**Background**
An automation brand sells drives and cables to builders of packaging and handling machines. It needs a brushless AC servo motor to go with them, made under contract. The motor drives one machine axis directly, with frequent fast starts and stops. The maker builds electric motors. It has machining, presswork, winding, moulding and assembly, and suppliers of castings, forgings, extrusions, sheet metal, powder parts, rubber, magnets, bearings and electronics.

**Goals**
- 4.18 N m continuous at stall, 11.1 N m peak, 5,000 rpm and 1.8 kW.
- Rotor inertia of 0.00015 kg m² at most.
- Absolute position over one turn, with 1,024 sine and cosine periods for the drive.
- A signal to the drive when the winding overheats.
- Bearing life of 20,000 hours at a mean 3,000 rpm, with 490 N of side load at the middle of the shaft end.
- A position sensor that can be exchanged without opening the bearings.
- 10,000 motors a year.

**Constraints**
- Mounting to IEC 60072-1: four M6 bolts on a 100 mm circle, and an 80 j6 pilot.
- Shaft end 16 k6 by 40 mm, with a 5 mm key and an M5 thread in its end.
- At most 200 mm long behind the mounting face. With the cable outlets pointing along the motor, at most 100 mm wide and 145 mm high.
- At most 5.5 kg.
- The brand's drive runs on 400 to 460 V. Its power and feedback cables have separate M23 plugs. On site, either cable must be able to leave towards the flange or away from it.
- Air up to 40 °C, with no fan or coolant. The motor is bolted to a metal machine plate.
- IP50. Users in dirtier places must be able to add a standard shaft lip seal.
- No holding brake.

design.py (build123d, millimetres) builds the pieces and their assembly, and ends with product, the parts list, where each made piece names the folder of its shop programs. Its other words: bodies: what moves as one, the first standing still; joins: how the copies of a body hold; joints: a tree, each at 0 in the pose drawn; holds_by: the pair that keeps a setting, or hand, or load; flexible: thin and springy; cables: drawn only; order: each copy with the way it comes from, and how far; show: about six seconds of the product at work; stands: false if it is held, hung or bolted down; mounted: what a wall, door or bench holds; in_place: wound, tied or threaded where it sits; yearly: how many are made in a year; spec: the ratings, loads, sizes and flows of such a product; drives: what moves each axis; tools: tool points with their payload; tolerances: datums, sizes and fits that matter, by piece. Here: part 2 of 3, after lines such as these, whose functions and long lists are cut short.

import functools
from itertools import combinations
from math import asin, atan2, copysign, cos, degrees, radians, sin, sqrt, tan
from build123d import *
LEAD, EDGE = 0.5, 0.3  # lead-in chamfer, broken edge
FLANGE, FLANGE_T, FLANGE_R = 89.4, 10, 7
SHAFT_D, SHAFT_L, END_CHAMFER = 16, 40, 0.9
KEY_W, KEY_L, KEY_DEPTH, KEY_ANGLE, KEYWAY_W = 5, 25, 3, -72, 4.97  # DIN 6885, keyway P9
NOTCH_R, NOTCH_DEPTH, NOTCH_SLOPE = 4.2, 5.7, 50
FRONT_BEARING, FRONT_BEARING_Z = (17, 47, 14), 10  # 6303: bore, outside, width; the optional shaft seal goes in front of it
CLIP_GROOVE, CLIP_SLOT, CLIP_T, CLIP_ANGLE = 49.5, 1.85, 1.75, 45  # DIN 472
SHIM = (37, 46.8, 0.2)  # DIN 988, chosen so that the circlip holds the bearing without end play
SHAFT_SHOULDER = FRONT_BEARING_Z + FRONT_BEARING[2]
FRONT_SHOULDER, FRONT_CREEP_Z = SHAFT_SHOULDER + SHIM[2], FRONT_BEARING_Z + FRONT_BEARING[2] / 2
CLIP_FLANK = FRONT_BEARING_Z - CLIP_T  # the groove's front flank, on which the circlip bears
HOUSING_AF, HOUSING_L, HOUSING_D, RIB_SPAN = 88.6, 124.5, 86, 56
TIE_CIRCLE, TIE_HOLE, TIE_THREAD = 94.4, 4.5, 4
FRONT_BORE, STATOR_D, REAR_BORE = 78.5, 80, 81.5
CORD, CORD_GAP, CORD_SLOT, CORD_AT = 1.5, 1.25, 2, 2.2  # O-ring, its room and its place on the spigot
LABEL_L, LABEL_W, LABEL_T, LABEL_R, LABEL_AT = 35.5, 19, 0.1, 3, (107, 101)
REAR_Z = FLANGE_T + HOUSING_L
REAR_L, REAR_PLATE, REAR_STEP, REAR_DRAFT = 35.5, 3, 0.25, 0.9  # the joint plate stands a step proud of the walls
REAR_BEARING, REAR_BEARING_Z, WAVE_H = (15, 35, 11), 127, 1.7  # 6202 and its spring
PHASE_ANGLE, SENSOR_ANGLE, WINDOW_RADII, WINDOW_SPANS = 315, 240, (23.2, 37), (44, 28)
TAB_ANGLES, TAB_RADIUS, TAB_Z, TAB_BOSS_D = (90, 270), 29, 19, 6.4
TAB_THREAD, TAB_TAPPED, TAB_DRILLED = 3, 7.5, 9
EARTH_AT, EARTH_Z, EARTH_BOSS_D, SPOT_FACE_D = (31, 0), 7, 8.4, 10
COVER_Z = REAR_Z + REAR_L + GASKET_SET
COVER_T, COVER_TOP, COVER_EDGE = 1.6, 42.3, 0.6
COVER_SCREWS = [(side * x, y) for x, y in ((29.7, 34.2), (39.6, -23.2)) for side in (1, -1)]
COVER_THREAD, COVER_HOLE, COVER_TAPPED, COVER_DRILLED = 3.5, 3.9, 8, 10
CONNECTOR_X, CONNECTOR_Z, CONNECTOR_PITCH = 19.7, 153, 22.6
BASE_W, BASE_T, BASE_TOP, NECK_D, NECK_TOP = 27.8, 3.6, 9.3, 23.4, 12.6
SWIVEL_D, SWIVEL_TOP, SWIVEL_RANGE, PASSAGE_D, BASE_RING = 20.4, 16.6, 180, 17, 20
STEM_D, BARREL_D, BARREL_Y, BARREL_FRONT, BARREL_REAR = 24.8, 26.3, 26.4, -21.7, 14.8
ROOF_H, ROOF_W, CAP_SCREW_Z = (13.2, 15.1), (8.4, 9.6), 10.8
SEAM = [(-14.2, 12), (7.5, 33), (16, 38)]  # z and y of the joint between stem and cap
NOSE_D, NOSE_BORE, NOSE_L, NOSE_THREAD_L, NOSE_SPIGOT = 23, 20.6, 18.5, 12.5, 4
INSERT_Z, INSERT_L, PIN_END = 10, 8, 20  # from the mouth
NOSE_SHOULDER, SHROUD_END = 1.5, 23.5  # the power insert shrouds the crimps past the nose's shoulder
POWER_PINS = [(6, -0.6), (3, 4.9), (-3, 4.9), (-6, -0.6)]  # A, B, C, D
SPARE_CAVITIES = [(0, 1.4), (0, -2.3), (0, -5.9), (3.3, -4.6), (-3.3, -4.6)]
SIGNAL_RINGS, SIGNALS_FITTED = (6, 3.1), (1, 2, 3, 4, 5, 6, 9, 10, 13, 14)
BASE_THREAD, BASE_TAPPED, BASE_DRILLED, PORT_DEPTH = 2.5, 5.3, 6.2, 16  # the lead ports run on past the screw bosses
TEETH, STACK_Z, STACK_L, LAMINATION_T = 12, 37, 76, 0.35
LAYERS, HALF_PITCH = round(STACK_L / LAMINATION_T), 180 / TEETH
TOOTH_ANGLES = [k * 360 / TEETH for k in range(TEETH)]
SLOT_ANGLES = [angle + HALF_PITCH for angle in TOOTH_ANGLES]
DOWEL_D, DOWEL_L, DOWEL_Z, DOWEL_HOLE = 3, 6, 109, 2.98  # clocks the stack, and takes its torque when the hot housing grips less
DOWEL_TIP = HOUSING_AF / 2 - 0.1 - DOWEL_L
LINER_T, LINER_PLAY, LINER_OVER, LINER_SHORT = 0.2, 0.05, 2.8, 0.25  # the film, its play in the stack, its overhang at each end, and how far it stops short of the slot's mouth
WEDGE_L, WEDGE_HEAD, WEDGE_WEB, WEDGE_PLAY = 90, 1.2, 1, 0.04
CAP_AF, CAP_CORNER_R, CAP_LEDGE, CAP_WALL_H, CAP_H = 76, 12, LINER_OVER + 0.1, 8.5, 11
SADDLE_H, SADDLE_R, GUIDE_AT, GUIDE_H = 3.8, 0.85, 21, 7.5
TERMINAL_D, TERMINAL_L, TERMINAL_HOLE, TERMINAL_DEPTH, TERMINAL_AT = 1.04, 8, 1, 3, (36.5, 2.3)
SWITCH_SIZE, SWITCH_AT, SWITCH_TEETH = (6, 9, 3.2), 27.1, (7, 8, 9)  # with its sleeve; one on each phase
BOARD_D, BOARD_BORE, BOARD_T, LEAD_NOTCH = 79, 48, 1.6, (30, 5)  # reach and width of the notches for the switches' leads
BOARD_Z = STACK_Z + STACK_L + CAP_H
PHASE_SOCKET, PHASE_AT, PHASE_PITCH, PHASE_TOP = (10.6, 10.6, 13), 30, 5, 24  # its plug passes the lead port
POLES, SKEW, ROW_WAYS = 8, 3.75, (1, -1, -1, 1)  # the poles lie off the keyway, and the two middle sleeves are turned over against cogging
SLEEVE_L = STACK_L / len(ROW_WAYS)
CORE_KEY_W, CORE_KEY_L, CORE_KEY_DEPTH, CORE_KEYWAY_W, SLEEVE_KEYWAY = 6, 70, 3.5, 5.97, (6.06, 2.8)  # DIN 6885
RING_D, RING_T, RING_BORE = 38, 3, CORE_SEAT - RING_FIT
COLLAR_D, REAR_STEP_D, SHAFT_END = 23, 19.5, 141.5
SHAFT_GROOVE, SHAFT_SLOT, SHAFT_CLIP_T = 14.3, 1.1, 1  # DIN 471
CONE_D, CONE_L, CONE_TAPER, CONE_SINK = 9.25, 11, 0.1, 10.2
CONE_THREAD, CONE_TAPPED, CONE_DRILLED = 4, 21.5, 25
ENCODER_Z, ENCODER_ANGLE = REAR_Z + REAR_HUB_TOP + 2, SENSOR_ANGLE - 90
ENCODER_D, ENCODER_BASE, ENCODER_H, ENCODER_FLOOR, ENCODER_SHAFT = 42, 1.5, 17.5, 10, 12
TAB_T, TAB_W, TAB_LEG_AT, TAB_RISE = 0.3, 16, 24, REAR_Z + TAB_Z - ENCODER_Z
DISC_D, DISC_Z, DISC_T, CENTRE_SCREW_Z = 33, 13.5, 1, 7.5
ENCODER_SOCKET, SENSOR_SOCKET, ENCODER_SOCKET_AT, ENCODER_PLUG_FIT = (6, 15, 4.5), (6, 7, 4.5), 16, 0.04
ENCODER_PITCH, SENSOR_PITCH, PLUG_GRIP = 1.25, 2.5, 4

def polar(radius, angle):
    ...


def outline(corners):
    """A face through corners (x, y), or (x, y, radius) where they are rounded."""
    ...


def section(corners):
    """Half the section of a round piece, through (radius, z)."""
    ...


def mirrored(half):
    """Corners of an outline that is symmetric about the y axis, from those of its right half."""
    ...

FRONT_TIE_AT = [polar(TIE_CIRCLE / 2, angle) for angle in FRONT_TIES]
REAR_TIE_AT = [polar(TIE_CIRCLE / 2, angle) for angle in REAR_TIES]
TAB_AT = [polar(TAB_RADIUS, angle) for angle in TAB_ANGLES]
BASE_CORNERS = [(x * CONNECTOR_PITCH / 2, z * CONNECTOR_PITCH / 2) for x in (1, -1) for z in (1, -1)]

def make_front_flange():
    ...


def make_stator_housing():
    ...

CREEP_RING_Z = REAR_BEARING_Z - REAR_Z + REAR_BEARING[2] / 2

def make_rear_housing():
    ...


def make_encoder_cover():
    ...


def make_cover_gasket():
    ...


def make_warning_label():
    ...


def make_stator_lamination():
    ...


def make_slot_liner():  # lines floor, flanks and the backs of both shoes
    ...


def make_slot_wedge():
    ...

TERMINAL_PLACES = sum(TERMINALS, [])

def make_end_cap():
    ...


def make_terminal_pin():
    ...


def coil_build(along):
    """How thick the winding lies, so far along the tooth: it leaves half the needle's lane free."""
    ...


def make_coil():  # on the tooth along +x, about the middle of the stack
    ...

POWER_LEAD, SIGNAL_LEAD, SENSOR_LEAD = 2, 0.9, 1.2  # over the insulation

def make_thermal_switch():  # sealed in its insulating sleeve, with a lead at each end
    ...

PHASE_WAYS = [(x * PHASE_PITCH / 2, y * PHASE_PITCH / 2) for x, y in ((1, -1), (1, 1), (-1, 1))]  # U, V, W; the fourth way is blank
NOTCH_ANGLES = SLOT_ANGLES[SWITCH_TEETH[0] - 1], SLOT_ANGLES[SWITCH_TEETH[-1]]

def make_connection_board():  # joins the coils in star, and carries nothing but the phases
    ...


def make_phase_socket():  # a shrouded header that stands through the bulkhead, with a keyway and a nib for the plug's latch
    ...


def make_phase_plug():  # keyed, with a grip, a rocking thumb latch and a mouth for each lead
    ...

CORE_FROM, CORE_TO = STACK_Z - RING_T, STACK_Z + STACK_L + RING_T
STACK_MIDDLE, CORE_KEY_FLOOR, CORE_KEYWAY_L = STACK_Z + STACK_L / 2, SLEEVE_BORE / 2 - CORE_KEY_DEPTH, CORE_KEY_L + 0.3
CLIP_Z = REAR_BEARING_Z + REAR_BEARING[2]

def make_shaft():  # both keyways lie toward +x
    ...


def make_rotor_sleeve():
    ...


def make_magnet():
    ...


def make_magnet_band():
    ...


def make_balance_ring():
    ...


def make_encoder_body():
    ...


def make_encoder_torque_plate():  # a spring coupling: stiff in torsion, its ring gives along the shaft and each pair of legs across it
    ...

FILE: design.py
def make_encoder_shaft():
    r, end = ENCODER_SHAFT / 2, SHAFT_END - ENCODER_Z
    tip = end - CONE_L + 1
    with BuildPart() as shaft:
        revolve(section([(2.15, tip), (CONE_D / 2 - (end - tip) * CONE_TAPER / 2, tip), (CONE_D / 2, end), (CONE_D / 2, end + 1), (r + 1.5, end + 1), (r + 1.5, ENCODER_BASE - 0.05),
                         (r, ENCODER_BASE - 0.05), (r, ENCODER_FLOOR + 0.05), (r + 3, ENCODER_FLOOR + 0.05), (r + 3, DISC_Z), (r, DISC_Z), (r, DISC_Z + 2), (3.8, DISC_Z + 2),
                         (3.8, CENTRE_SCREW_Z), (2.15, CENTRE_SCREW_Z)]), Axis.Z)
    return shaft.part


def make_encoder_disc():
    with BuildPart() as disc:
        with BuildSketch(Plane.XY.offset(DISC_Z)):
            Circle(DISC_D / 2)
            Circle(ENCODER_SHAFT / 2, mode=Mode.SUBTRACT)
        extrude(amount=DISC_T)
    return disc.part


ENCODER_TOP = ENCODER_H + BOARD_T


def side_socket(size):
    """A keyed socket on the encoder's board, which opens toward +x."""
    depth, width, height = size
    with BuildPart() as socket:
        with Locations((ENCODER_SOCKET_AT, 0, ENCODER_TOP + height / 2)):
            Box(depth, width, height)
            with Locations((1, 0, 0)):
                Box(depth, width - 1.6, height - 1.6, mode=Mode.SUBTRACT)
            with Locations((1, 0, height / 2)):
                Box(depth, 2, 2, mode=Mode.SUBTRACT)
    return socket.part


def side_plug(size):
    """Its plug, with a key and a grip, about the socket's mouth."""
    depth, width, height = size
    with BuildPart() as plug:
        Box(depth - 1, width - 1.6 + ENCODER_PLUG_FIT, height - 1.6 + ENCODER_PLUG_FIT, align=(Align.MAX, Align.CENTER, Align.CENTER))
        Box(depth - 1, 1.8, height / 2, align=(Align.MAX, Align.CENTER, Align.MIN))
        Box(PLUG_GRIP, width, height - 0.4, align=(Align.MIN, Align.CENTER, Align.CENTER))
    return plug.part


def make_encoder_board():  # with reader, interpolator, memory and the feedback socket
    with BuildPart() as board:
        with BuildSketch(Plane.XY.offset(ENCODER_H)):
            Circle(ENCODER_D / 2)
            Circle(5, mode=Mode.SUBTRACT)
        extrude(amount=BOARD_T)
        for x, y, size in ((-12, 0, (8, 8, 1.4)), (0, 9, (6, 4, 1.5)), (0, -12, (5, 7, 1.2))):
            with Locations((x, y, ENCODER_TOP)):
                Box(*size, align=(Align.CENTER, Align.CENTER, Align.MIN))
        with Locations((-DISC_D / 2 + 3, 0, ENCODER_H)):
            Box(6, 6, 2, align=(Align.CENTER, Align.CENTER, Align.MAX))
        add(side_socket(ENCODER_SOCKET))
    return board.part


def make_encoder_plug():
    return side_plug(ENCODER_SOCKET)


def make_sensor_socket():  # the encoder's board passes the thermal circuit on to the feedback socket
    return side_socket(SENSOR_SOCKET)


def make_sensor_plug():
    return side_plug(SENSOR_SOCKET)


# ---------------------------------------------------------------- connectors, bought units; each swivels about y

UPRIGHT = Plane((0, 0, 0), x_dir=(1, 0, 0), z_dir=(0, 1, 0))  # sketches on the pad: its z is the connector's y
STOP_W = 3  # width of the lug that ends the swivel


def make_connector_base():
    with BuildPart() as base:
        with BuildSketch(UPRIGHT):
            RectangleRounded(BASE_W, BASE_W, 2.6)
        extrude(amount=BASE_T)
        with BuildSketch(UPRIGHT.offset(BASE_T)):
            RectangleRounded(BASE_W, BASE_W, 2.6)
        with BuildSketch(UPRIGHT.offset(BASE_TOP)):
            RectangleRounded(NECK_D + 0.6, NECK_D + 0.6, 8)
        loft()
        with BuildSketch(UPRIGHT.offset(BASE_T)):  # scallops for the screw heads
            with PolarLocations((CONNECTOR_PITCH / 2 + 3) * sqrt(2), 4, 45, rotate=False):
                RectangleRounded(11.4, 11.4, 2.7)
        extrude(amount=BASE_TOP, mode=Mode.SUBTRACT)
        for d, top in ((NECK_D, NECK_TOP), (SWIVEL_D, SWIVEL_TOP)):
            with BuildSketch(UPRIGHT):
                Circle(d / 2)
            extrude(amount=top)
        with BuildSketch(UPRIGHT):
            Circle(PASSAGE_D / 2)
            with GridLocations(CONNECTOR_PITCH, CONNECTOR_PITCH, 2, 2):
                Circle(BASE_THREAD / 2 + 0.1)
        extrude(amount=SWIVEL_TOP, mode=Mode.SUBTRACT)
        with BuildSketch(UPRIGHT):  # O-ring groove
            Circle(BASE_RING / 2 + CORD_SLOT)
            Circle(BASE_RING / 2 - 0.1, mode=Mode.SUBTRACT)
        extrude(amount=CORD_GAP, mode=Mode.SUBTRACT)
        with Locations((-STOP_W / 2, SWIVEL_TOP, 0)):  # half a turn of track for the stem's stop lug
            Box(SWIVEL_D, 2, SWIVEL_D + 1, align=(Align.MIN, Align.MAX, Align.CENTER), mode=Mode.SUBTRACT)
    return base.part


def barrel_section(rear):
    """The barrel across its front or rear end: round below, two shoulders and a flat roof above."""
    r, roof, flat = BARREL_D / 2, ROOF_H[rear], ROOF_W[rear] / 2
    shoulder = polar(r + 0.8 * rear, 40)
    with BuildSketch(Plane((0, BARREL_Y, BARREL_REAR if rear else BARREL_FRONT))) as across:
        with BuildLine():
            ThreePointArc((-r, 0), (0, -r - 0.5 * rear), (r, 0))
            for side in (1, -1):
                ThreePointArc((side * r, 0), (side * shoulder[0], shoulder[1]), (side * flat, roof))
            Line((flat, roof), (-flat, roof))
        make_face()
    return across.sketch


@functools.cache
def connector_elbow():
    """Stem and barrel as one hollow body."""
    r = BARREL_D / 2
    with BuildPart() as elbow:
        loft([barrel_section(0), barrel_section(1)])
        plan = outline(mirrored([(r + 0.8, BARREL_FRONT), (r + 0.8, -1), (r - 1.8, BARREL_REAR - 5.6, 1), (7, BARREL_REAR - 1.4, 1), (3.5, BARREL_REAR - 0.05, 10)]))  # a crowned back between two facets
        extrude(Plane.XZ * plan, 2 * BARREL_Y, dir=(0, 1, 0), mode=Mode.INTERSECT)
        with BuildSketch(UPRIGHT.offset(NECK_TOP)):
            Circle(STEM_D / 2)
        extrude(amount=BARREL_Y - NECK_TOP)
        with BuildSketch(UPRIGHT):
            Circle(SWIVEL_D / 2 + 0.03)
        extrude(amount=BARREL_Y, mode=Mode.SUBTRACT)
        with Locations((0, BARREL_Y, 0)):
            Sphere(SWIVEL_D / 2 - 0.3, mode=Mode.SUBTRACT)
            Cylinder(NOSE_BORE / 2 + 0.4, -BARREL_FRONT, align=(Align.CENTER, Align.CENTER, Align.MAX), mode=Mode.SUBTRACT)
    return elbow.part


def below_seam(gap=0):
    """What lies on the stem's side of the seam, raised by gap."""
    side = outline([*[(y + gap, z) for z, y in SEAM], (0, SEAM[-1][0]), (0, SEAM[0][0])])
    with BuildPart() as room:
        extrude(Plane.YZ * side, BARREL_D, both=True)
    return room.part


def make_connector_stem():
    with BuildPart() as stem:
        add(connector_elbow())
        add(below_seam(), mode=Mode.INTERSECT)
        with Locations((0, SWIVEL_TOP - 1.8, PASSAGE_D / 2 + 0.2)):  # stop lug
            Box(STOP_W, 3, 2.2, align=(Align.CENTER, Align.MIN, Align.MIN))
    return stem.part


def make_connector_cap():
    r, rise = BARREL_D / 2, (ROOF_H[1] - ROOF_H[0]) / (BARREL_REAR - BARREL_FRONT)
    roof = Plane((0, BARREL_Y + ROOF_H[0], BARREL_FRONT), x_dir=(1, 0, 0), z_dir=(0, 1, -rise))
    with BuildPart() as cap:
        add(connector_elbow())
        add(below_seam(), mode=Mode.SUBTRACT)
        with BuildPart(mode=Mode.SUBTRACT):  # the seam shows as a fine groove
            add(below_seam(0.4))
            Box(BARREL_D - 3, 4 * BARREL_Y, BARREL_D - 1, mode=Mode.SUBTRACT)
        for side in (1, -1):
            for angle in (36, 46, 56):  # grip flutes
                front, rear = [Vector(side * x, BARREL_Y + y, z) for (x, y), z in ((polar(r + 0.3, angle), BARREL_FRONT - 1), (polar(r + 1.3, angle), BARREL_REAR))]
                with BuildSketch(Plane(front, z_dir=rear - front)):
                    Circle(0.55)
                extrude(amount=18 + angle / 5, mode=Mode.SUBTRACT)
            with Locations((side * r, BARREL_Y, BARREL_FRONT + 8)):  # catch for a mounting tool
                Box(1.8, 12, 3, mode=Mode.SUBTRACT)
        with BuildSketch(roof):  # head of the screw that closes the elbow, and the mating mark
            with Locations((0, BARREL_FRONT - CAP_SCREW_Z)):
                Circle(2.8)
                Circle(2.2, mode=Mode.SUBTRACT)
                RegularPolygon(1.1, 6)
            with Locations((0, -3)):
                Rectangle(3, 0.8)
        extrude(amount=-0.7, mode=Mode.SUBTRACT)
    return cap.part


def make_connector_nose():  # M23 x 1, its thread interrupted by three flats for quick locking; z from the mouth
    r, bore = NOSE_D / 2, NOSE_BORE / 2
    crests = [point for turn in range(2, 12) for point in ((r - 0.4, turn, 0.35), (r + 0.1, turn + 0.5, 0.35))][1:]
    with BuildPart() as nose:
        revolve(section([(bore, 0.3), (bore + 0.3, 0), (r - 0.7, 0), (r - 0.4, 0.3), (r - 0.4, 2), *crests, (r - 0.4, 12), (r - 0.4, NOSE_THREAD_L), (r + 0.6, NOSE_THREAD_L),
                         (r + 0.6, 14), (r - 0.3, 14), (r - 0.3, 15.8), (r + 0.9, 15.8), (r + 1.3, 16.6), (r + 1.3, NOSE_L), (bore + 0.4, NOSE_L),
                         (bore + 0.4, NOSE_L + NOSE_SPIGOT), (bore - NOSE_SHOULDER, NOSE_L + NOSE_SPIGOT), (bore - NOSE_SHOULDER, INSERT_Z + INSERT_L), (bore, INSERT_Z + INSERT_L)]), Axis.Z)
        with PolarLocations(r + 0.45, 3, 90):
            Box(2, 9, NOSE_THREAD_L, align=(Align.CENTER, Align.CENTER, Align.MIN), mode=Mode.SUBTRACT)
    return nose.part


def make_power_insert():
    r, shroud = NOSE_BORE / 2, NOSE_BORE / 2 - NOSE_SHOULDER - 0.1
    with BuildPart() as insert:
        revolve(section([(0, INSERT_Z), (r - 1.3, INSERT_Z), (r - 1.1, 0.8), (r, 0.8), (r, INSERT_Z + INSERT_L), (shroud, INSERT_Z + INSERT_L),
                         (shroud, SHROUD_END - LEAD), (shroud - LEAD, SHROUD_END), (0, SHROUD_END)]), Axis.Z)
        with BuildSketch(Plane.XY.offset(INSERT_Z)):  # shrouds of the five empty cavities, and the coding ribs
            with Locations(*SPARE_CAVITIES):
                Circle(1.35)
            with PolarLocations(r - 1.2, 3, 90, 300):
                Rectangle(1.6, 4)
        extrude(amount=2.5 - INSERT_Z)
        with Locations(*SPARE_CAVITIES):
            Hole(0.6)
        with Locations(*POWER_PINS):
            Hole(1)
        with Locations(*[(x, y, SHROUD_END) for x, y in POWER_PINS]):  # the leads' insulation runs on into the shroud
            Hole(POWER_LEAD / 2 + 0.15, SHROUD_END - PIN_END)
    return insert.part


SIGNAL_CAVITIES = [*[polar(SIGNAL_RINGS[0], 270 + (pin - 6) * 360 / 11) for pin in range(1, 12)], *[polar(SIGNAL_RINGS[1], 90 + 72 * k) for k in range(5)], (0, 0)]
SIGNAL_PINS = [SIGNAL_CAVITIES[pin - 1] for pin in SIGNALS_FITTED]


def make_feedback_insert():
    with BuildPart() as insert:
        with BuildSketch(Plane.XY.offset(INSERT_Z)):
            Circle(SIGNAL_RINGS[0] + 0.8)
            with Locations(*SIGNAL_CAVITIES[:11]):
                Circle(1.8)
        extrude(amount=2)
        with BuildSketch(Plane.XY.offset(INSERT_Z + 0.6)):  # collar that squeezes the sealing ring
            Circle(NOSE_BORE / 2 - 1.5)
        extrude(amount=1.4)
        with BuildSketch(Plane.XY.offset(INSERT_Z + 2)):
            Circle(NOSE_BORE / 2)
        extrude(amount=INSERT_L - 2)
        with Locations(*SIGNAL_CAVITIES):
            Hole(0.5)
    return insert.part


def make_feedback_seal():
    r = NOSE_BORE / 2
    with BuildPart() as seal:
        revolve(section([(r, INSERT_Z - 5), (r, INSERT_Z + 2), (r - 1.8, INSERT_Z + 2), (r - 1.8, INSERT_Z - 3, 1)]), Axis.Z)
    return seal.part


def contact_pin(d, tip):
    with BuildPart() as pin:
        revolve(section([(0, tip), (d / 2, tip, 0.45 * d), (d / 2, PIN_END), (0, PIN_END)]), Axis.Z)
    return pin.part


def make_power_pin():
    return contact_pin(2, 1.4)


def make_feedback_pin():
    return contact_pin(1, 3)


# ---------------------------------------------------------------- standard parts

def raceway(size, ball):
    """Section of the track that the balls run in."""
    bore, outside, width = size
    with BuildSketch(Plane.XZ) as track:
        with Locations(((bore + outside) / 4, width / 2)):
            Circle(ball / 2 + 0.01)
    return track.sketch


def bearing_inner(size, lands, ball):
    bore, _, width = size
    with BuildPart() as ring:
        revolve(section([(bore / 2, 0, 0.6), (lands[0] / 2, 0), (lands[0] / 2, width), (bore / 2, width, 0.6)]), Axis.Z)
        revolve(raceway(size, ball), Axis.Z, mode=Mode.SUBTRACT)
    return ring.part


def bearing_outer(size, lands, ball):
    _, outside, width = size
    with BuildPart() as ring:
        revolve(section([(lands[1] / 2, 0), (outside / 2, 0, 0.6), (outside / 2, width, 0.6), (lands[1] / 2, width)]), Axis.Z)
        revolve(raceway(size, ball), Axis.Z, mode=Mode.SUBTRACT)
    return ring.part


def bearing_balls(size, lands, ball):
    """Eight balls in their cage."""
    bore, outside, width = size
    pitch = (bore + outside) / 4
    with BuildPart() as balls:
        revolve(section([(pitch + x, width / 2 + z) for x, z in ((-1, -0.5), (1, -0.5), (1, 0.5), (-1, 0.5))]), Axis.Z)
        with Locations((0, 0, width / 2)):
            with PolarLocations(pitch, 8, 10):
                Sphere(ball / 2, rotation=(0, 0, 180))
    return balls.part


def bearing_seal(lands, thickness):
    """Fast in the outer ring, and clear of the inner one."""
    with BuildPart() as seal:
        with BuildSketch():
            Circle(lands[1] / 2)
            Circle(lands[0] / 2 + SEAL_GAP, mode=Mode.SUBTRACT)
        extrude(amount=thickness)
    return seal.part


# Size, the lands of the two rings, ball
FRONT_RACES, REAR_RACES = (FRONT_BEARING, (24.6, 36.6), 8.7), (REAR_BEARING, (21.4, 28.8), 6)
SEAL_T, SEAL_INSET = 1, 0.3
SEAL_GAP, SHIELD_T = 0.15, 0.25  # nothing rubs: rubber gap seals in front, steel shields next to the encoder


def make_front_bearing_inner():
    return bearing_inner(*FRONT_RACES)


def make_front_bearing_outer():
    return bearing_outer(*FRONT_RACES)


def make_front_bearing_balls():
    return bearing_balls(*FRONT_RACES)


def make_front_bearing_seal():
    return bearing_seal(FRONT_RACES[1], SEAL_T)


def make_rear_bearing_inner():
    return bearing_inner(*REAR_RACES)


def make_rear_bearing_outer():
    return bearing_outer(*REAR_RACES)


def make_rear_bearing_balls():
    return bearing_balls(*REAR_RACES)


def make_rear_bearing_seal():
    return bearing_seal(REAR_RACES[1], SHIELD_T)


def make_bore_circlip():  # DIN 472 47 x 1.75, its gap toward -y
    lug, back, hole, gap = 6.4, 4.4, 2.5, 7.3
    outer = CLIP_GROOVE / 2
    reach, across = outer - lug + hole, gap / 2 + hole
    turn = asin(across / reach)
    with BuildPart() as ring:
        with BuildSketch() as flat:
            Circle(outer + back)
            with Locations((0, -0.2 * back)):
                Circle(outer - 0.8 * back, mode=Mode.SUBTRACT)
            with Locations(Rot(Z=degrees(turn))):
                with Locations((-gap / 4, -outer)):
                    Rectangle(2 * hole + gap / 2, 2 * lug)
            mirror(about=Plane.YZ)
            Circle(outer, mode=Mode.INTERSECT)
            Rectangle(gap, 2 * outer, align=(Align.CENTER, Align.MAX), mode=Mode.SUBTRACT)
            fillet(flat.vertices(), 0.2 * back)
            with Locations(*[(side * across, -reach * cos(turn)) for side in (-1, 1)]):
                Circle(hole / 2, mode=Mode.SUBTRACT)
        extrude(amount=CLIP_T)
    return ring.part

def make_shaft_circlip():  # DIN 471 15 x 1
    lug, back, hole, wide, gap = 3.6, 2.2, 1.7, 3.4, 3.3
    inner, across = SHAFT_GROOVE / 2, (gap + wide) / 2
    with BuildPart() as ring:
        with BuildSketch() as flat:
            with Locations((0, 0.2 * back)):
                Circle(inner + 0.8 * back)
            with Locations((-across, -0.6 * inner), (across, -0.6 * inner)):
                Rectangle(wide, inner + lug, align=(Align.CENTER, Align.MAX))
            Circle(inner + lug, mode=Mode.INTERSECT)
            Circle(inner, mode=Mode.SUBTRACT)
            Rectangle(gap, inner + 2 * lug, align=(Align.CENTER, Align.MAX), mode=Mode.SUBTRACT)
            fillet(flat.vertices(), 0.15 * back)
            with Locations(*[(side * across, -sqrt((inner + lug - hole) ** 2 - across**2)) for side in (-1, 1)]):
                Circle(hole / 2, mode=Mode.SUBTRACT)
        extrude(amount=SHAFT_CLIP_T)
    return ring.part


def make_wave_spring():  # at its working height; free, it stands 3 high
    inside, outside, sheet = 29, 34.6, 0.4
    wave = (WAVE_H - sheet) / 2
    rims = [Edge.make_spline([(*polar(d / 2, angle), wave + wave * cos(radians(3 * angle))) for angle in range(0, 360, 10)], periodic=True) for d in (inside, outside)]
    with BuildPart() as spring:
        extrude(Face.make_surface_from_curves(*rims), amount=sheet, dir=(0, 0, 1))
    return spring.part


def make_key():  # DIN 6885 B 5 x 5 x 25
    with BuildPart() as key:
        Box(KEY_L, KEY_W, KEY_W, align=(Align.CENTER, Align.CENTER, Align.MIN))
        chamfer(key.edges(), 0.3)
    return key.part


def make_rotor_key():  # DIN 6885 A 6 x 6 x 70
    with BuildPart() as key:
        with BuildSketch():
            SlotOverall(CORE_KEY_L, CORE_KEY_W)
        extrude(amount=CORE_KEY_W)
        chamfer(key.edges().filter_by(Axis.Z, reverse=True), EDGE)
    return key.part


def make_bearing_shim():
    bore, outside, thickness = SHIM
    with BuildPart() as shim:
        with BuildSketch():
            Circle(outside / 2)
            Circle(bore / 2, mode=Mode.SUBTRACT)
        extrude(amount=thickness)
    return shim.part


def make_stator_dowel():  # ISO 2338
    with BuildPart() as dowel:
        Cylinder(DOWEL_D / 2, DOWEL_L, align=(Align.CENTER, Align.CENTER, Align.MIN))
        chamfer(dowel.edges().filter_by(GeomType.CIRCLE), EDGE)
    return dowel.part


def o_ring(bore):
    with BuildPart() as ring:
        Torus((bore + CORD) / 2, CORD / 2)
    return ring.part


def make_front_o_ring():
    return o_ring(FRONT_BORE - 2 * CORD_GAP)


def make_rear_o_ring():
    return o_ring(REAR_BORE - 2 * CORD_GAP)


def make_bearing_o_ring():
    return o_ring(REAR_BEARING[1])


def make_front_bearing_o_ring():
    return o_ring(FRONT_BEARING[1])


def make_base_o_ring():
    return o_ring(BASE_RING)


LUG_T, LUG_REACH, LUG_TUBE, LUG_BARREL = 0.8, 12, 3.2, 5  # DIN 46234 4-1
WASHER_D, WASHER_BORE, WASHER_T = 7.6, 4.6, 0.9  # DIN 127 B 4, pressed flat


def make_earth_lug():  # the lead leaves along +x
    with BuildPart() as lug:
        with BuildSketch():
            Circle(4)
            Rectangle(LUG_REACH - LUG_BARREL + 1, LUG_TUBE - 0.4, align=(Align.MIN, Align.CENTER))
            Circle(2.15, mode=Mode.SUBTRACT)
        extrude(amount=LUG_T)
        with BuildSketch(Plane.YZ.offset(LUG_REACH)):
            with Locations((0, LUG_TUBE / 2)):
                Circle(LUG_TUBE / 2)
        extrude(amount=-LUG_BARREL)
        with BuildSketch(Plane.YZ.offset(LUG_REACH)):
            with Locations((0, LUG_TUBE / 2)):
                Circle(LUG_TUBE / 2 - LUG_T)
        extrude(amount=1 - LUG_BARREL, mode=Mode.SUBTRACT)
    return lug.part


def make_earth_washer():
    with BuildPart() as washer:
        with BuildSketch():
            Circle(WASHER_D / 2)
            Circle(WASHER_BORE / 2, mode=Mode.SUBTRACT)
        extrude(amount=WASHER_T)
        with Locations(Location((WASHER_D / 2, 0, WASHER_T / 2), (30, 0, 0))):
            Box(WASHER_D / 2, 0.3, 4 * WASHER_T, mode=Mode.SUBTRACT)
    return washer.part


POWER_LANES = [(2.6, -1.2), (1.4, 0.8), (-0.7, 0), (-2.2, 2.6)]
SIGNAL_LANES = [(x, z) for z in (2.8, 1.2) for x in (-2.4, -0.8, 0.8, 2.4)] + [(-0.8, -2), (0.8, -2)]
LOOP_RADII, LOOP_Z = (33.5, 30.5, 27.5), 163  # the phase leads' service loop
TIE_W, TIE_T, TIE_BITE, TIE_DEPTH = 2.5, 0.9, 0.1, 4  # the depth of its middle below the connector pad


def cable_tie(lanes, lead_d):
    """A tie drawn tight round the leads in their lanes."""
    with BuildPart() as tie:
        with BuildSketch(UPRIGHT):
            inside = offset(outline([(x, -z) for x, z in lanes]), lead_d / 2 - TIE_BITE, mode=Mode.PRIVATE)
            offset(inside, TIE_T)
            with Locations((0, inside.bounding_box().max.Y)):
                RectangleRounded(4, 3, 0.5, align=(Align.CENTER, Align.MIN))
            add(inside, mode=Mode.SUBTRACT)
        extrude(amount=TIE_W / 2, both=True)
    return tie.part


def make_power_lead_tie():
    return cable_tie([POWER_LANES[k] for k in (0, 1, 3, 2)], POWER_LEAD)


def make_signal_lead_tie():
    return cable_tie([SIGNAL_LANES[k] for k in (0, 4, 8, 9, 7, 3)], SIGNAL_LEAD)


def socket_screw(d, length, head, key):  # ISO 4762
    with BuildPart() as screw:
        revolve(section([(0, -length), (0.4 * d, -length), (d / 2, 0.12 * d - length), (d / 2, 0), (head / 2, 0), (head / 2, 0.9 * d), (head / 2 - 0.1 * d, d), (0, d)]), Axis.Z)
        with BuildSketch(Plane.XY.offset(d)):
            RegularPolygon(key / 2, 6, major_radius=False)
        extrude(amount=-0.55 * d, mode=Mode.SUBTRACT)
    return screw.part


def pan_screw(d, length, head, height):  # ISO 7045
    with BuildPart() as screw:
        revolve(section([(0, -length), (0.4 * d, -length), (d / 2, 0.12 * d - length), (d / 2, 0), (head / 2, 0), (head / 2, 0.8 * height, 0.4 * height), (head / 5, height), (0, height)]), Axis.Z)
        for angle in (0, 90):
            recess = outline([(-0.3 * head, height), (-0.08 * head, 0.35 * height), (0.08 * head, 0.35 * height), (0.3 * head, height)])
            extrude(Rot(Z=angle) * (Plane.XZ * recess), 0.065 * head, both=True, mode=Mode.SUBTRACT)
    return screw.part


COVER_SCREW_L = 8


def make_housing_screw():
    return socket_screw(TIE_THREAD, 12, 7, 3)


def make_encoder_centre_screw():
    return socket_screw(CONE_THREAD, 30, 7, 3)


def make_encoder_tab_screw():
    return socket_screw(TAB_THREAD, 6, 5.5, 2.5)


def make_earth_screw():
    return socket_screw(TIE_THREAD, 8, 7, 3)


def make_cover_screw():
    return pan_screw(COVER_THREAD, COVER_SCREW_L, 7, 2.6)


def make_connector_screw():
    return pan_screw(BASE_THREAD, 8, 5, 2.1)



MOTOR = Plane((0, 0, FLANGE / 2), x_dir=(0, 0, 1), z_dir=(0, 1, 0)).location
ROTOR = MOTOR * Rot(Z=KEY_ANGLE)
FACING_FRONT, FACING_UP = Rot(X=180), Rot(X=-90)
POWER, FEEDBACK = [MOTOR * Pos(side * CONNECTOR_X, HOUSING_AF / 2, CONNECTOR_Z) for side in (1, -1)]
MOUTH = Pos(0, BARREL_Y, BARREL_FRONT - NOSE_L)
ENCODER, SENSOR = [MOTOR * Pos(Z=ENCODER_Z) * Rot(Z=angle) for angle in (ENCODER_ANGLE, SENSOR_ANGLE)]
ENCODER_PLUG, SENSOR_PLUG = [place * Pos(ENCODER_SOCKET_AT + ENCODER_SOCKET[0] / 2, 0, ENCODER_TOP + ENCODER_SOCKET[2] / 2) for place in (ENCODER, SENSOR)]
PHASE_PLUG = MOTOR * Rot(Z=PHASE_ANGLE) * Pos(PHASE_AT, 0, BOARD_Z + BOARD_T)
REAR_CAP = MOTOR * Pos(Z=STACK_Z + STACK_L)
SWITCH_PLACES = [REAR_CAP * Rot(Z=TOOTH_ANGLES[k]) * Pos(SWITCH_AT, 0, SADDLE_H + coil_build(SWITCH_AT)) * Rot(Y=-HALF_PITCH) for k in SWITCH_TEETH]
EARTH_LUG = MOTOR * Pos(*EARTH_AT, REAR_Z + EARTH_Z) * Rot(Z=90)
ROW_PLACES = [ROTOR * Pos(Z=STACK_Z + (row + 0.5) * SLEEVE_L) * Rot(X=90 - 90 * up) * Pos(Z=-SLEEVE_L / 2) for row, up in enumerate(ROW_WAYS)]

if __name__ == "__main__":
    lamination, liner, coil, end_cap = make_stator_lamination(), make_slot_liner(), make_coil(), make_end_cap()
    wedge, terminal, switch = make_slot_wedge(), make_terminal_pin(), make_thermal_switch()
    sleeve, magnet, balance_ring, label = make_rotor_sleeve(), make_magnet(), make_balance_ring(), make_warning_label()
    base, stem, cap, nose, base_ring = make_connector_base(), make_connector_stem(), make_connector_cap(), make_connector_nose(), make_base_o_ring()
    power_pin, feedback_pin = make_power_pin(), make_feedback_pin()
    housing_screw, cover_screw, connector_screw, tab_screw = make_housing_screw(), make_cover_screw(), make_connector_screw(), make_encoder_tab_screw()
    assembly = Compound(children=[
        MOTOR * Pos(Z=FLANGE_T) * make_stator_housing(),  # Stator housing-1
        MOTOR * make_front_flange(),  # Front flange-1
        MOTOR * Pos(Z=REAR_Z) * make_rear_housing(),  # Rear housing-1
        MOTOR * Pos(Z=REAR_Z + REAR_L) * make_cover_gasket(),  # Cover gasket-1
        MOTOR * Pos(Z=COVER_Z) * make_encoder_cover(),  # Encoder cover-1
        MOTOR * Pos(Z=FLANGE_T + CORD_AT) * make_front_o_ring(),  # Front O-ring-1
        MOTOR * Pos(Z=REAR_Z - CORD_AT) * make_rear_o_ring(),  # Rear O-ring-1
        *[MOTOR * Pos(x, y, NOTCH_DEPTH) * FACING_FRONT * housing_screw for x, y in FRONT_TIE_AT],  # Housing screw
        *[MOTOR * Pos(x, y, REAR_Z + REAR_PLATE) * housing_screw for x, y in REAR_TIE_AT],  # Housing screw
        *[MOTOR * Pos(x, y, COVER_Z + COVER_T) * cover_screw for x, y in COVER_SCREWS],  # Cover screw
        *[MOTOR * Pos(side * HOUSING_AF / 2, 0, z) * Rot(Y=side * 90) * label for side, z in zip((1, -1), LABEL_AT)],  # Warning label
        *[MOTOR * Pos(Z=STACK_Z + layer * STACK_L / LAYERS) * lamination for layer in range(LAYERS)],  # Stator lamination
        MOTOR * Pos(DOWEL_TIP, 0, DOWEL_Z) * Rot(Y=90) * make_stator_dowel(),  # Stator dowel-1
        *[MOTOR * Rot(Z=angle) * Pos(Z=STACK_Z - LINER_OVER) * liner for angle in SLOT_ANGLES],  # Slot liner
        MOTOR * Pos(Z=STACK_Z) * FACING_FRONT * end_cap,  # End cap-1
        REAR_CAP * end_cap,  # End cap-2
        *[REAR_CAP * Pos(x, y, CAP_WALL_H - TERMINAL_DEPTH) * terminal for x, y in TERMINAL_PLACES],  # Terminal pin
        *[MOTOR * Rot(Z=angle) * Pos(Z=STACK_MIDDLE) * coil for angle in TOOTH_ANGLES],  # Coil
        *[MOTOR * Rot(Z=angle) * Pos(Z=STACK_MIDDLE - WEDGE_L / 2) * wedge for angle in SLOT_ANGLES],  # Slot wedge
        *[place * switch for place in SWITCH_PLACES],  # Thermal switch
        MOTOR * Pos(Z=BOARD_Z) * make_connection_board(),  # Connection board-1
        PHASE_PLUG * make_phase_socket(),  # Phase socket-1
        PHASE_PLUG * make_phase_plug(),  # Phase plug-1
        SENSOR * make_sensor_socket(),  # Sensor socket-1
        SENSOR_PLUG * make_sensor_plug(),  # Sensor plug-1
        ROTOR * make_shaft(),  # Shaft-1
        ROTOR * Pos(SHAFT_D / 2 - KEY_DEPTH, 0, KEY_L / 2 - SHAFT_L) * Rot(Y=90) * make_key(),  # Key-1
        *[ROTOR * Pos(Z=z) * balance_ring for z in (CORE_FROM, CORE_TO - RING_T)],  # Balance ring
        ROTOR * Pos(CORE_KEY_FLOOR, 0, STACK_MIDDLE) * Rot(Y=90) * make_rotor_key(),  # Rotor key-1
        *[place * sleeve for place in ROW_PLACES],  # Rotor sleeve
        *[place * Rot(Z=SKEW + pole * 360 / POLES) * Pos(Z=0.1) * magnet for place in ROW_PLACES for pole in range(POLES)],  # Magnet
        ROTOR * Pos(Z=STACK_Z) * make_magnet_band(),  # Magnet band-1
        MOTOR * Pos(Z=FRONT_BEARING_Z) * make_front_bearing_inner(),  # Front bearing inner-1
        MOTOR * Pos(Z=FRONT_BEARING_Z) * make_front_bearing_outer(),  # Front bearing outer-1
        MOTOR * Pos(Z=FRONT_BEARING_Z) * make_front_bearing_balls(),  # Front bearing balls-1
        *[MOTOR * Pos(Z=FRONT_BEARING_Z + z) * make_front_bearing_seal() for z in (SEAL_INSET, FRONT_BEARING[2] - SEAL_INSET - SEAL_T)],  # Front bearing seal
        MOTOR * Pos(Z=SHAFT_SHOULDER) * make_bearing_shim(),  # Bearing shim-1
        MOTOR * Pos(Z=FRONT_CREEP_Z) * make_front_bearing_o_ring(),  # Front bearing O-ring-1
        MOTOR * Pos(Z=CLIP_FLANK) * Rot(Z=CLIP_ANGLE + 90) * make_bore_circlip(),  # Bore circlip-1
        MOTOR * Pos(Z=REAR_BEARING_Z) * make_rear_bearing_inner(),  # Rear bearing inner-1
        MOTOR * Pos(Z=REAR_BEARING_Z) * make_rear_bearing_outer(),  # Rear bearing outer-1
        MOTOR * Pos(Z=REAR_BEARING_Z) * make_rear_bearing_balls(),  # Rear bearing balls-1
        *[MOTOR * Pos(Z=REAR_BEARING_Z + z) * make_rear_bearing_seal() for z in (SEAL_INSET, REAR_BEARING[2] - SEAL_INSET - SHIELD_T)],  # Rear bearing seal
        MOTOR * Pos(Z=REAR_Z + CREEP_RING_Z) * make_bearing_o_ring(),  # Bearing O-ring-1
        ROTOR * Pos(Z=CLIP_Z) * make_shaft_circlip(),  # Shaft circlip-1
        MOTOR * Pos(Z=CLIP_Z) * make_wave_spring(),  # Wave spring-1
        ENCODER * make_encoder_body(),  # Encoder body-1
        ENCODER * make_encoder_board(),  # Encoder board-1
        ENCODER * make_encoder_shaft(),  # Encoder shaft-1
        ENCODER * make_encoder_disc(),  # Encoder disc-1
        MOTOR * Pos(Z=ENCODER_Z) * Rot(Z=TAB_ANGLES[0]) * make_encoder_torque_plate(),  # Encoder torque plate-1
        ENCODER_PLUG * make_encoder_plug(),  # Encoder plug-1
        ENCODER * Pos(Z=CENTRE_SCREW_Z) * make_encoder_centre_screw(),  # Encoder centre screw-1
        *[MOTOR * Pos(x, y, REAR_Z + TAB_Z + TAB_T) * tab_screw for x, y in TAB_AT],  # Encoder tab screw
        EARTH_LUG * make_earth_lug(),  # Earth lug-1
        EARTH_LUG * Pos(Z=LUG_T) * make_earth_washer(),  # Earth washer-1
        EARTH_LUG * Pos(Z=LUG_T + WASHER_T) * make_earth_screw(),  # Earth screw-1
        POWER * Pos(Y=-TIE_DEPTH) * make_power_lead_tie(),  # Power lead tie-1
        FEEDBACK * Pos(Y=-TIE_DEPTH) * make_signal_lead_tie(),  # Signal lead tie-1
        POWER * Rot(Y=180) * base,  # Connector base-1
        FEEDBACK * base,  # Connector base-2
        *[place * Pos(Y=CORD_GAP / 2) * FACING_UP * base_ring for place in (POWER, FEEDBACK)],  # Base O-ring
        *[place * Pos(x, BASE_T, z) * FACING_UP * connector_screw for place in (POWER, FEEDBACK) for x, z in BASE_CORNERS],  # Connector screw
        *[place * stem for place in (POWER, FEEDBACK)],  # Connector stem
        *[place * cap for place in (POWER, FEEDBACK)],  # Connector cap
        *[place * MOUTH * nose for place in (POWER, FEEDBACK)],  # Connector nose
        POWER * MOUTH * make_power_insert(),  # Power insert-1
        *[POWER * MOUTH * Pos(x, y) * power_pin for x, y in POWER_PINS],  # Power pin
        FEEDBACK * MOUTH * make_feedback_insert(),  # Feedback insert-1
        FEEDBACK * MOUTH * make_feedback_seal(),  # Feedback seal-1
        *[FEEDBACK * MOUTH * Pos(x, y) * feedback_pin for x, y in SIGNAL_PINS],  # Feedback pin
    ])


def copies(name, last, first=1):
    return [f"{name}-{k}" for k in range(first, last + 1)]


def bearing(end):
    return [f"{end} bearing {part}" for part in ("inner-1", "outer-1", "balls-1", "seal-1", "seal-2")]


def point(place, *at):
    return [round(v, 2) for v in (place * Pos(*at)).position]


def way(place, *along):
    return [round(v, 3) for v in (place * Pos(Vector(*along).normalized())).position - place.position]


def lead(d, colour, *stations):
    """A lead through stations (body, place, point, direction)."""
    return {"d": d, "finish": colour + " plastic", "through": [[body, point(place, *at), way(place, *along)] for body, place, at, along in stations]}


def through_elbow(body, place, pin, lane, shroud=None):
    """From a contact's crimp round the elbow and down the swivel, in its own lane (x, z), and straight through the tie in the port."""
    x, z = lane
    return [*[(body, place * MOUTH, (*pin, depth), (0, 0, 1)) for depth in (PIN_END, shroud) if depth], (body, place, (x, BARREL_Y + z, z - 7), (0, 0, 1)),
            (body, place, (x, BARREL_Y - 7 + z, z), (0, -1, 0)), *[("frame", place, (x, side * TIE_W / 2 - TIE_DEPTH, z), (0, -1, 0)) for side in (1, 0, -1)]]


def round_axis(radius, angle, z, turning, rise=0):
    """A station on a way round the motor's axis."""
    return "frame", MOTOR * Rot(Z=angle), (radius, 0, z), (0, turning, rise)


def switch_end(place, side, outward):
    """The station at one end of a thermal switch."""
    return "frame", place, (0, side * SWITCH_SIZE[1] / 2, SWITCH_SIZE[2] / 2), (0, side * outward, 0)


def phase_lead(colour, pin, lane, radius, socket_way):
    """It runs round the encoder, and is long enough to bring the plug out past the cover face."""
    return lead(POWER_LEAD, colour, *through_elbow("power elbow", POWER, pin, lane, SHROUD_END), *[round_axis(radius, angle, LOOP_Z, -1) for angle in (20, 345)],
                ("frame", PHASE_PLUG, (*socket_way, PHASE_TOP), (0, 0, -1)))


def signal_lead(colour, pin, lane, at):
    return lead(SIGNAL_LEAD, colour, *through_elbow("feedback elbow", FEEDBACK, pin, lane), ("frame", ENCODER_PLUG, (PLUG_GRIP + 7.5, at, -4), (0, 0, 1)),
                ("frame", ENCODER_PLUG, (PLUG_GRIP + 3.5, at, 0), (-1, 0, 0)), ("frame", ENCODER_PLUG, (PLUG_GRIP, at, 0), (-1, 0, 0)))


def sensor_lead(side):
    """From the last switch on that side up through the board's notch, over the board, and through the window to the encoder."""
    at, notch = side * SENSOR_PITCH / 2, MOTOR * Rot(Z=NOTCH_ANGLES[side > 0])
    return lead(SENSOR_LEAD, "orange", switch_end(SWITCH_PLACES[-(side > 0)], side, 1), ("frame", notch, (27.7, side, BOARD_Z + BOARD_T), (0, 0, 1)),
                round_axis(28.5, SENSOR_ANGLE + side * 30, BOARD_Z + 6.5, -side), ("frame", SENSOR, (30, at, REAR_Z + 1 - ENCODER_Z), (0, 0, 1)),
                ("frame", SENSOR_PLUG, (PLUG_GRIP + 7, at, -6), (0, 0, 1)), ("frame", SENSOR_PLUG, (PLUG_GRIP, at, 0), (-1, 0, 0)))


def magnet_row(row):
    """A sleeve takes its magnets on a fixture, and then slides onto the shaft."""
    return [{"group": f"row {row + 1}", "steps": [{"put": [SLEEVES[row]]}, {"put": MAGNET_ROWS[row], "from": REARWARD, "travel": SLEEVE_L + 1}]},
            {"put": [f"@row {row + 1}"], "from": REARWARD, "travel": SHAFT_END + 1 - STACK_Z - row * SLEEVE_L}]


REARWARD, FORWARD, SIDEWAYS, UPWARD, DOWNWARD = [0, 1, 0], [0, -1, 0], [1, 0, 0], [0, 0, 1], [0, 0, -1]
LAMINATIONS, LINERS, WEDGES, COILS = copies("Stator lamination", LAYERS), copies("Slot liner", TEETH), copies("Slot wedge", TEETH), copies("Coil", TEETH)
PINS, SWITCHES = copies("Terminal pin", 2 * TEETH), copies("Thermal switch", len(SWITCH_TEETH))
SLEEVES, MAGNETS = copies("Rotor sleeve", len(ROW_WAYS)), copies("Magnet", len(ROW_WAYS) * POLES)
MAGNET_ROWS = [MAGNETS[k:k + POLES] for k in range(0, len(MAGNETS), POLES)]
ENCODER_WAYS = [(k - 4.5) * ENCODER_PITCH for k in range(10)]
ENCODER_UNIT = "optical sin/cos encoder, 1024 periods, single-turn absolute, 5 V 0.5 W, for 115 C, taper shaft 9.25, spring coupling for 0.5 axial and 0.1 radial, socket for a thermal sensor"
RECEPTACLE = "M23 x 1 right-angle receptacle shell, flange 28, with friction swivel (torque hinge)"
FRONT_UNIT = "deep-groove ball bearing 6303-2RZ, 17 x 47 x 14, sealed on both sides without contact, clearance C3, high-temperature polyurea grease"
REAR_UNIT = "deep-groove ball bearing 6202-2Z, 15 x 35 x 11, clearance C3, high-temperature polyurea grease"
BLACK = "#1d1c20 paint"

product = {
    "name": "AC servo motor, 100 mm frame, 4.18 N m",
    "yearly": 10000,
    "pieces": {
        "Front flange": {"folder": "front_flange", "material": "aluminium A380", "finish": "aluminium"},  # its rim and back are painted black
        "Stator housing": {"folder": "stator_housing", "material": "aluminium 6063-T6", "finish": BLACK},
        "Rear housing": {"folder": "rear_housing", "material": "aluminium A380", "finish": BLACK},
        "Encoder cover": {"folder": "encoder_cover", "material": "aluminium A380", "finish": BLACK},
        "Cover gasket": {"folder": "cover_gasket", "material": "foam", "finish": "black foam"},
        "Warning label": {"folder": "warning_label", "material": "PET", "finish": "white plastic"},
        "Stator lamination": {"folder": "stator_lamination", "material": "electrical steel M270-35A", "finish": "steel"},
        "Slot liner": {"folder": "slot_liner", "material": "PPSU", "finish": "#e8d8a8 plastic", "flexible": True},  # springy film; it bears 180 C, as do the wedges and the wire
        "Slot wedge": {"folder": "slot_wedge", "material": "PPSU", "finish": "#c9a45c plastic"},
        "End cap": {"folder": "end_cap", "material": "PPS-GF40", "finish": "#b9a888 plastic"},
        "Connection board": {"folder": "connection_board", "material": "FR4", "finish": "green plastic"},
        "Shaft": {"folder": "shaft", "material": "steel C45", "finish": "bright steel"},
        "Rotor sleeve": {"folder": "rotor_sleeve", "material": "sintered steel", "finish": "steel"},
        "Balance ring": {"folder": "balance_ring", "material": "aluminium 6061-T6", "finish": "aluminium"},
        "Coil": {"bought": "enamelled copper wire 0.375, grade 2, class H, 176 turns wound on the tooth", "material": "copper", "finish": "copper", "grams": 35},
        "Terminal pin": {"bought": "knurled press-in solder pin 1 x 8, tinned", "material": "brass", "finish": "tin", "grams": 0.06},
        "Magnet": {"bought": "arc magnet NdFeB N45SH, R19.25 x R16.25 x 19, 39 degrees", "material": "neodymium", "finish": "nickel", "grams": 5.1},
        "Magnet band": {"bought": "resin-impregnated glass banding tape 0.25", "material": "glass fibre", "finish": "#c9c79a plastic", "grams": 4},
        "Thermal switch": {"bought": "winding thermal switch 140 C, opens when hot, 1 A, of a wired set of three, in a sleeve with 600 V leads, reinforced insulation tested at 4 kV",
                           "finish": "white plastic", "grams": 0.6},
        "Phase socket": {"bought": "shrouded board header, 2 x 2 ways at 5, 600 V 20 A, 150 C", "material": "PA6-GF30 V0", "finish": "white plastic", "grams": 1.5},
        "Phase plug": {"bought": "crimp plug with thumb latch, 2 x 2 ways at 5, 600 V 20 A, 150 C", "material": "PA6-GF30 V0", "finish": "white plastic", "grams": 2},
        "Sensor socket": {"bought": ENCODER_UNIT, "material": "PA6-GF30", "finish": "white plastic", "grams": 0.3},
        "Sensor plug": {"bought": "keyed crimp plug, 2 ways at 2.5, 3 A, 125 C", "material": "PA6-GF30", "finish": "white plastic", "grams": 0.3},
        "Encoder plug": {"bought": "keyed crimp plug, 10 ways at 1.25, 1 A, 125 C", "material": "PA6-GF30", "finish": "white plastic", "grams": 0.5},
        "Encoder body": {"bought": ENCODER_UNIT, "material": "aluminium", "finish": "aluminium", "grams": 36},
        "Encoder board": {"bought": ENCODER_UNIT, "material": "FR4", "finish": "green plastic", "grams": 6},
        "Encoder torque plate": {"bought": ENCODER_UNIT, "material": "stainless spring steel 301", "finish": "stainless steel", "grams": 3.5},
        "Encoder shaft": {"bought": ENCODER_UNIT, "material": "stainless steel", "finish": "stainless steel", "grams": 20},
        "Encoder disc": {"bought": ENCODER_UNIT, "material": "glass", "finish": "clear", "grams": 1.9},
        "Connector base": {"bought": RECEPTACLE, "material": "zinc", "finish": BLACK, "grams": 27},
        "Connector stem": {"bought": RECEPTACLE, "material": "zinc", "finish": BLACK, "grams": 27},
        "Connector cap": {"bought": RECEPTACLE, "material": "zinc", "finish": BLACK, "grams": 35},
        "Connector nose": {"bought": RECEPTACLE, "material": "zinc", "finish": "chrome", "grams": 16},
        "Power insert": {"bought": "M23 power insert, 9 ways, 630 V 30 A", "material": "PA6", "finish": "#7a1f24 plastic", "grams": 5},
        "Power pin": {"bought": "crimp contact pin 2 mm, gilt, 30 A", "material": "brass", "finish": "gold", "grams": 0.5},
        "Feedback insert": {"bought": "M23 signal insert, 17 ways, 125 V 7 A", "material": "PBT", "finish": "#e6e2d6 plastic", "grams": 3},
        "Feedback seal": {"bought": "M23 insert sealing ring", "material": "rubber FKM", "finish": "#5f8a68 rubber", "grams": 1},
        "Feedback pin": {"bought": "crimp contact pin 1 mm, gilt, 7 A", "material": "brass", "finish": "gold", "grams": 0.1},
        "Front bearing inner": {"bought": FRONT_UNIT, "material": "bearing steel 100Cr6", "finish": "bright steel", "grams": 26},
        "Front bearing outer": {"bought": FRONT_UNIT, "material": "bearing steel 100Cr6", "finish": "steel", "grams": 65},
        "Front bearing balls": {"bought": FRONT_UNIT, "material": "bearing steel 100Cr6", "finish": "bright steel", "grams": 22},
        "Front bearing seal": {"bought": FRONT_UNIT, "material": "rubber NBR", "finish": "black rubber", "grams": 1},
        "Rear bearing inner": {"bought": REAR_UNIT, "material": "bearing steel 100Cr6", "finish": "bright steel", "grams": 13},
        "Rear bearing outer": {"bought": REAR_UNIT, "material": "bearing steel 100Cr6", "finish": "steel", "grams": 24},
        "Rear bearing balls": {"bought": REAR_UNIT, "material": "bearing steel 100Cr6", "finish": "bright steel", "grams": 7},
        "Rear bearing seal": {"bought": REAR_UNIT, "material": "steel", "finish": "bright steel", "grams": 0.5},
        "Bore circlip": {"bought": "bore circlip DIN 472 47 x 1.75, groove 49.5 x 1.85", "material": "spring steel", "finish": "steel", "grams": 6.5},
        "Shaft circlip": {"bought": "shaft circlip DIN 471 15 x 1, groove 14.3 x 1.1", "material": "spring steel", "finish": "blackened spring steel", "grams": 0.7},
        "Wave spring": {"bought": "wave spring washer for bearing 6202, 34.6 x 29 x 0.4, 60 N", "material": "spring steel", "finish": "bright steel", "grams": 0.9, "flexible": True},
        "Key": {"bought": "square-ended parallel key DIN6885 B 5 x 5 x 25, steel C45", "material": "steel C45", "finish": "bright steel", "grams": 4.9},
        "Rotor key": {"bought": "parallel key DIN6885 A 6 x 6 x 70, steel C45", "material": "steel C45", "finish": "bright steel", "grams": 19.4},
        "Bearing shim": {"bought": "shim ring 37 x 47 x 0.2, steel, DIN 988", "material": "steel", "finish": "bright steel", "grams": 1},
        "Earth lug": {"bought": "crimp ring lug DIN 46234 4-1, for 0.5 to 1 mm2, M4", "material": "copper, tinned", "finish": "tin", "grams": 0.6},
        "Earth washer": {"bought": "spring lock washer M4, DIN 127 B, 4.1 x 7.6 x 0.9", "material": "zinc steel", "finish": "zinc steel", "grams": 0.2},
        "Stator dowel": {"bought": "ISO2338 3x6"},
        "Power lead tie": {"bought": "cable tie 2.5 x 160, heat-stabilised for 125 C", "material": "PA6", "finish": "white plastic", "grams": 0.1},
        "Signal lead tie": {"bought": "cable tie 2.5 x 100, heat-stabilised for 125 C", "material": "PA6", "finish": "white plastic", "grams": 0.1},
        "Front O-ring": {"bought": "ORING 76x1.5", "material": "rubber FKM"},
        "Rear O-ring": {"bought": "ORING 79x1.5", "material": "rubber FKM"},
        "Bearing O-ring": {"bought": "ORING 35x1.5", "material": "rubber FKM"},
        "Front bearing O-ring": {"bought": "ORING 47x1.5", "material": "rubber FKM"},
        "Base O-ring": {"bought": "ORING 20x1.5", "material": "rubber FKM"},
        "Housing screw": {"bought": "ISO4762 M4x12", "finish": "blackened steel"},
        "Encoder centre screw": {"bought": "ISO4762 M4x30"},
        "Encoder tab screw": {"bought": "ISO4762 M3x6"},
        "Earth screw": {"bought": "ISO4762 M4x8", "finish": "zinc steel"},
        "Connector screw": {"bought": "ISO7045 M2.5x8", "finish": "blackened steel"},
        "Cover screw": {"bought": "cross-recess pan head screw M3.5 x 8, ISO 7045", "material": "steel", "finish": "blackened steel", "grams": 1.1,
                        "threads": [{"male": True, "d": COVER_THREAD, "pitch": 0.6, "from": [0, 0, 0], "to": [0, 0, -COVER_SCREW_L]}]},
    },
    "bodies": {
        "frame": ["Stator housing-1"],
        "rotor": ["Shaft-1", "Key-1", "Rotor key-1", *copies("Balance ring", 2), *SLEEVES, *MAGNETS, "Magnet band-1", "Front bearing inner-1",
                  "Rear bearing inner-1", "Shaft circlip-1", "Encoder shaft-1", "Encoder disc-1", "Encoder centre screw-1"],
        "power elbow": ["Connector stem-1", "Connector cap-1", "Connector nose-1", "Power insert-1", *copies("Power pin", 4)],
        "feedback elbow": ["Connector stem-2", "Connector cap-2", "Connector nose-2", "Feedback insert-1", "Feedback seal-1", *copies("Feedback pin", 10)],
    },

    "joins": [
        *[[a, b, "glue"] for a, b in zip(LAMINATIONS, LAMINATIONS[1:])],  # bonding varnish
        *[[layer, "Stator housing-1", "press"] for layer in LAMINATIONS],  # shrunk in on a film of epoxy
        ["Stator dowel-1", "Stator housing-1", "press"],
        ["End cap-1", LAMINATIONS[0], "glue"], ["End cap-2", LAMINATIONS[-1], "glue"], ["Connection board-1", "End cap-2", "glue"],  # the wound stator is impregnated
        *[[liner, coil, "glue"] for liner, coil in zip(LINERS, COILS)],
        *[[wedge, liner, "glue"] for wedge, liner in zip(WEDGES, LINERS)],
        *[[coil, "End cap-2", "glue"] for coil in COILS],
        *[[pin, "End cap-2", "press"] for pin in PINS],
        *[[COILS[k // 2], pin, "solder"] for k, pin in enumerate(PINS)],
        *[[copy, "Connection board-1", "solder"] for copy in (*PINS, "Phase socket-1")],
        *[[switch, COILS[k], "glue"] for switch, k in zip(SWITCHES, SWITCH_TEETH)],
        ["Front bearing outer-1", "Front flange-1", "press"], ["Front bearing O-ring-1", "Front flange-1", "press"],
        ["Bearing O-ring-1", "Rear housing-1", "press"], ["Rear bearing outer-1", "Bearing O-ring-1", "press"],  # a squeezed O-ring, in which the bearing still floats
        ["Bore circlip-1", "Front flange-1", "snap"], ["Shaft circlip-1", "Shaft-1", "snap"],
        ["Phase plug-1", "Phase socket-1", "snap"],
        ["Encoder plug-1", "Encoder board-1", "press"], ["Sensor plug-1", "Sensor socket-1", "press"],  # the friction locks of the encoder's own sockets
        ["Encoder centre screw-1", "Shaft-1", "glue"],  # threadlocker; the housing, tab, cover and connector screws have it too
        *[[copy, "Shaft-1", "press"] for copy in (*copies("Balance ring", 2), "Front bearing inner-1", "Rear bearing inner-1", "Key-1", "Rotor key-1")],
        *[[sleeve, "Shaft-1", "glue"] for sleeve in SLEEVES],  # retaining compound fills the play; the key carries the torque
        *[[magnet, sleeve, "glue"] for sleeve, magnets in zip(SLEEVES, MAGNET_ROWS) for magnet in magnets],
        *[["Magnet band-1", magnet, "glue"] for magnet in MAGNETS[::POLES]],
        # The connectors' contacts clip into their inserts, and the inserts into the shells
        ["Power insert-1", "Connector nose-1", "press"], ["Feedback insert-1", "Connector nose-2", "press"], ["Feedback seal-1", "Connector nose-2", "press"],
        *[[pin, "Power insert-1", "press"] for pin in copies("Power pin", 4)],
        *[[pin, "Feedback insert-1", "press"] for pin in copies("Feedback pin", 10)],
        *[[label, "Stator housing-1", "glue"] for label in copies("Warning label", 2)],
    ],
    "joints": [
        {"name": "shaft", "type": "hinge", "on": "frame", "moves": "rotor", "at": point(MOTOR, 0, 0, FRONT_BEARING_Z), "axis": FORWARD},
        {"name": "power swivel", "type": "hinge", "on": "frame", "moves": "power elbow", "at": point(POWER, 0, NECK_TOP, 0), "axis": SIDEWAYS,
         "range": [-SWIVEL_RANGE, 0], "holds_by": ["Connector stem-1", "Connector base-1"]},
        {"name": "feedback swivel", "type": "hinge", "on": "frame", "moves": "feedback elbow", "at": point(FEEDBACK, 0, NECK_TOP, 0), "axis": SIDEWAYS,
         "range": [0, SWIVEL_RANGE], "holds_by": ["Connector stem-2", "Connector base-2"]},
    ],
    "drives": [{"joint": "shaft", "by": ["Coil-1", "Magnet-9"], "rated": 4.18, "peak": 11.1, "speed": 30000, "brake": False}],
    "tools": [{"on": "Shaft-1", "at": point(MOTOR, 0, 0, -SHAFT_L / 2), "payload_kg": 50}],  # the rated side load on the shaft end
    # Phases: the outside drive, 400 to 460 V, 6.5 A peak at stall and 19 A peak for seconds; pins A, B, C, three 1 mm2 leads, phase plug, connection board, terminal pins, coils.
    # Earth: pin D, one lead, the lug on the rear housing.
    # Encoder: 5 V, 0.1 A from the drive on pins 9 and 10; sine, cosine and data pairs on pins 1 to 6; eight leads to the encoder's plug.
    # Thermal switches: the drive's input, 10 mA, on pins 13 and 14; two leads to the encoder's plug, its board, the sensor plug, and three switches in series.
    # Fuses and overload protection are in the drive's cabinet, as are the stop button and safe torque off, which cut the phases.
    "cables": [
        *[phase_lead(*each) for each in zip(("brown", "black", "blue"), POWER_PINS, POWER_LANES, LOOP_RADII, PHASE_WAYS)],
        lead(POWER_LEAD, "green", *through_elbow("power elbow", POWER, POWER_PINS[3], POWER_LANES[3], SHROUD_END), ("frame", MOTOR, (16.5, 26, 150), (0.2, -1, -0.9)),
             ("frame", EARTH_LUG, (LUG_REACH, 0, LUG_TUBE / 2), (-1, 0, 0))),
        *[signal_lead(colour, pin, lane, at) for colour, pin, lane, at in
          zip(("black", "white", "red", "brown", "green", "yellow", "grey", "blue", "orange", "violet"), SIGNAL_PINS, SIGNAL_LANES, ENCODER_WAYS)],
        *[sensor_lead(side) for side in (1, -1)],
        *[lead(SENSOR_LEAD, "orange", switch_end(a, 1, 1), switch_end(b, -1, -1)) for a, b in zip(SWITCH_PLACES, SWITCH_PLACES[1:])],
    ],
    "order": [
        {"put": ["Stator housing-1"]},
        {"put": ["Stator dowel-1"], "from": UPWARD, "travel": 10},
        {"group": "stator", "steps": [
            {"put": LAMINATIONS[:1]},
            *[{"put": [layer], "from": REARWARD, "travel": 10} for layer in LAMINATIONS[1:]],
            {"put": LINERS, "from": REARWARD, "travel": 80},
            {"put": ["End cap-1"], "from": FORWARD, "travel": 15},
            {"put": ["End cap-2"], "from": REARWARD, "travel": 15},
            {"put": PINS, "from": REARWARD, "travel": 10},
            {"put": COILS, "in_place": "wound"},
            {"put": WEDGES, "from": REARWARD, "travel": 100},
            {"put": SWITCHES, "from": REARWARD, "travel": 15},
            {"group": "board", "steps": [{"put": ["Connection board-1"]}, {"put": ["Phase socket-1"], "from": REARWARD, "travel": 10}]},  # soldered while both faces are free
            {"put": ["@board"], "from": REARWARD, "travel": 15},
        ]},
        {"put": ["@stator"], "from": REARWARD, "travel": 120},
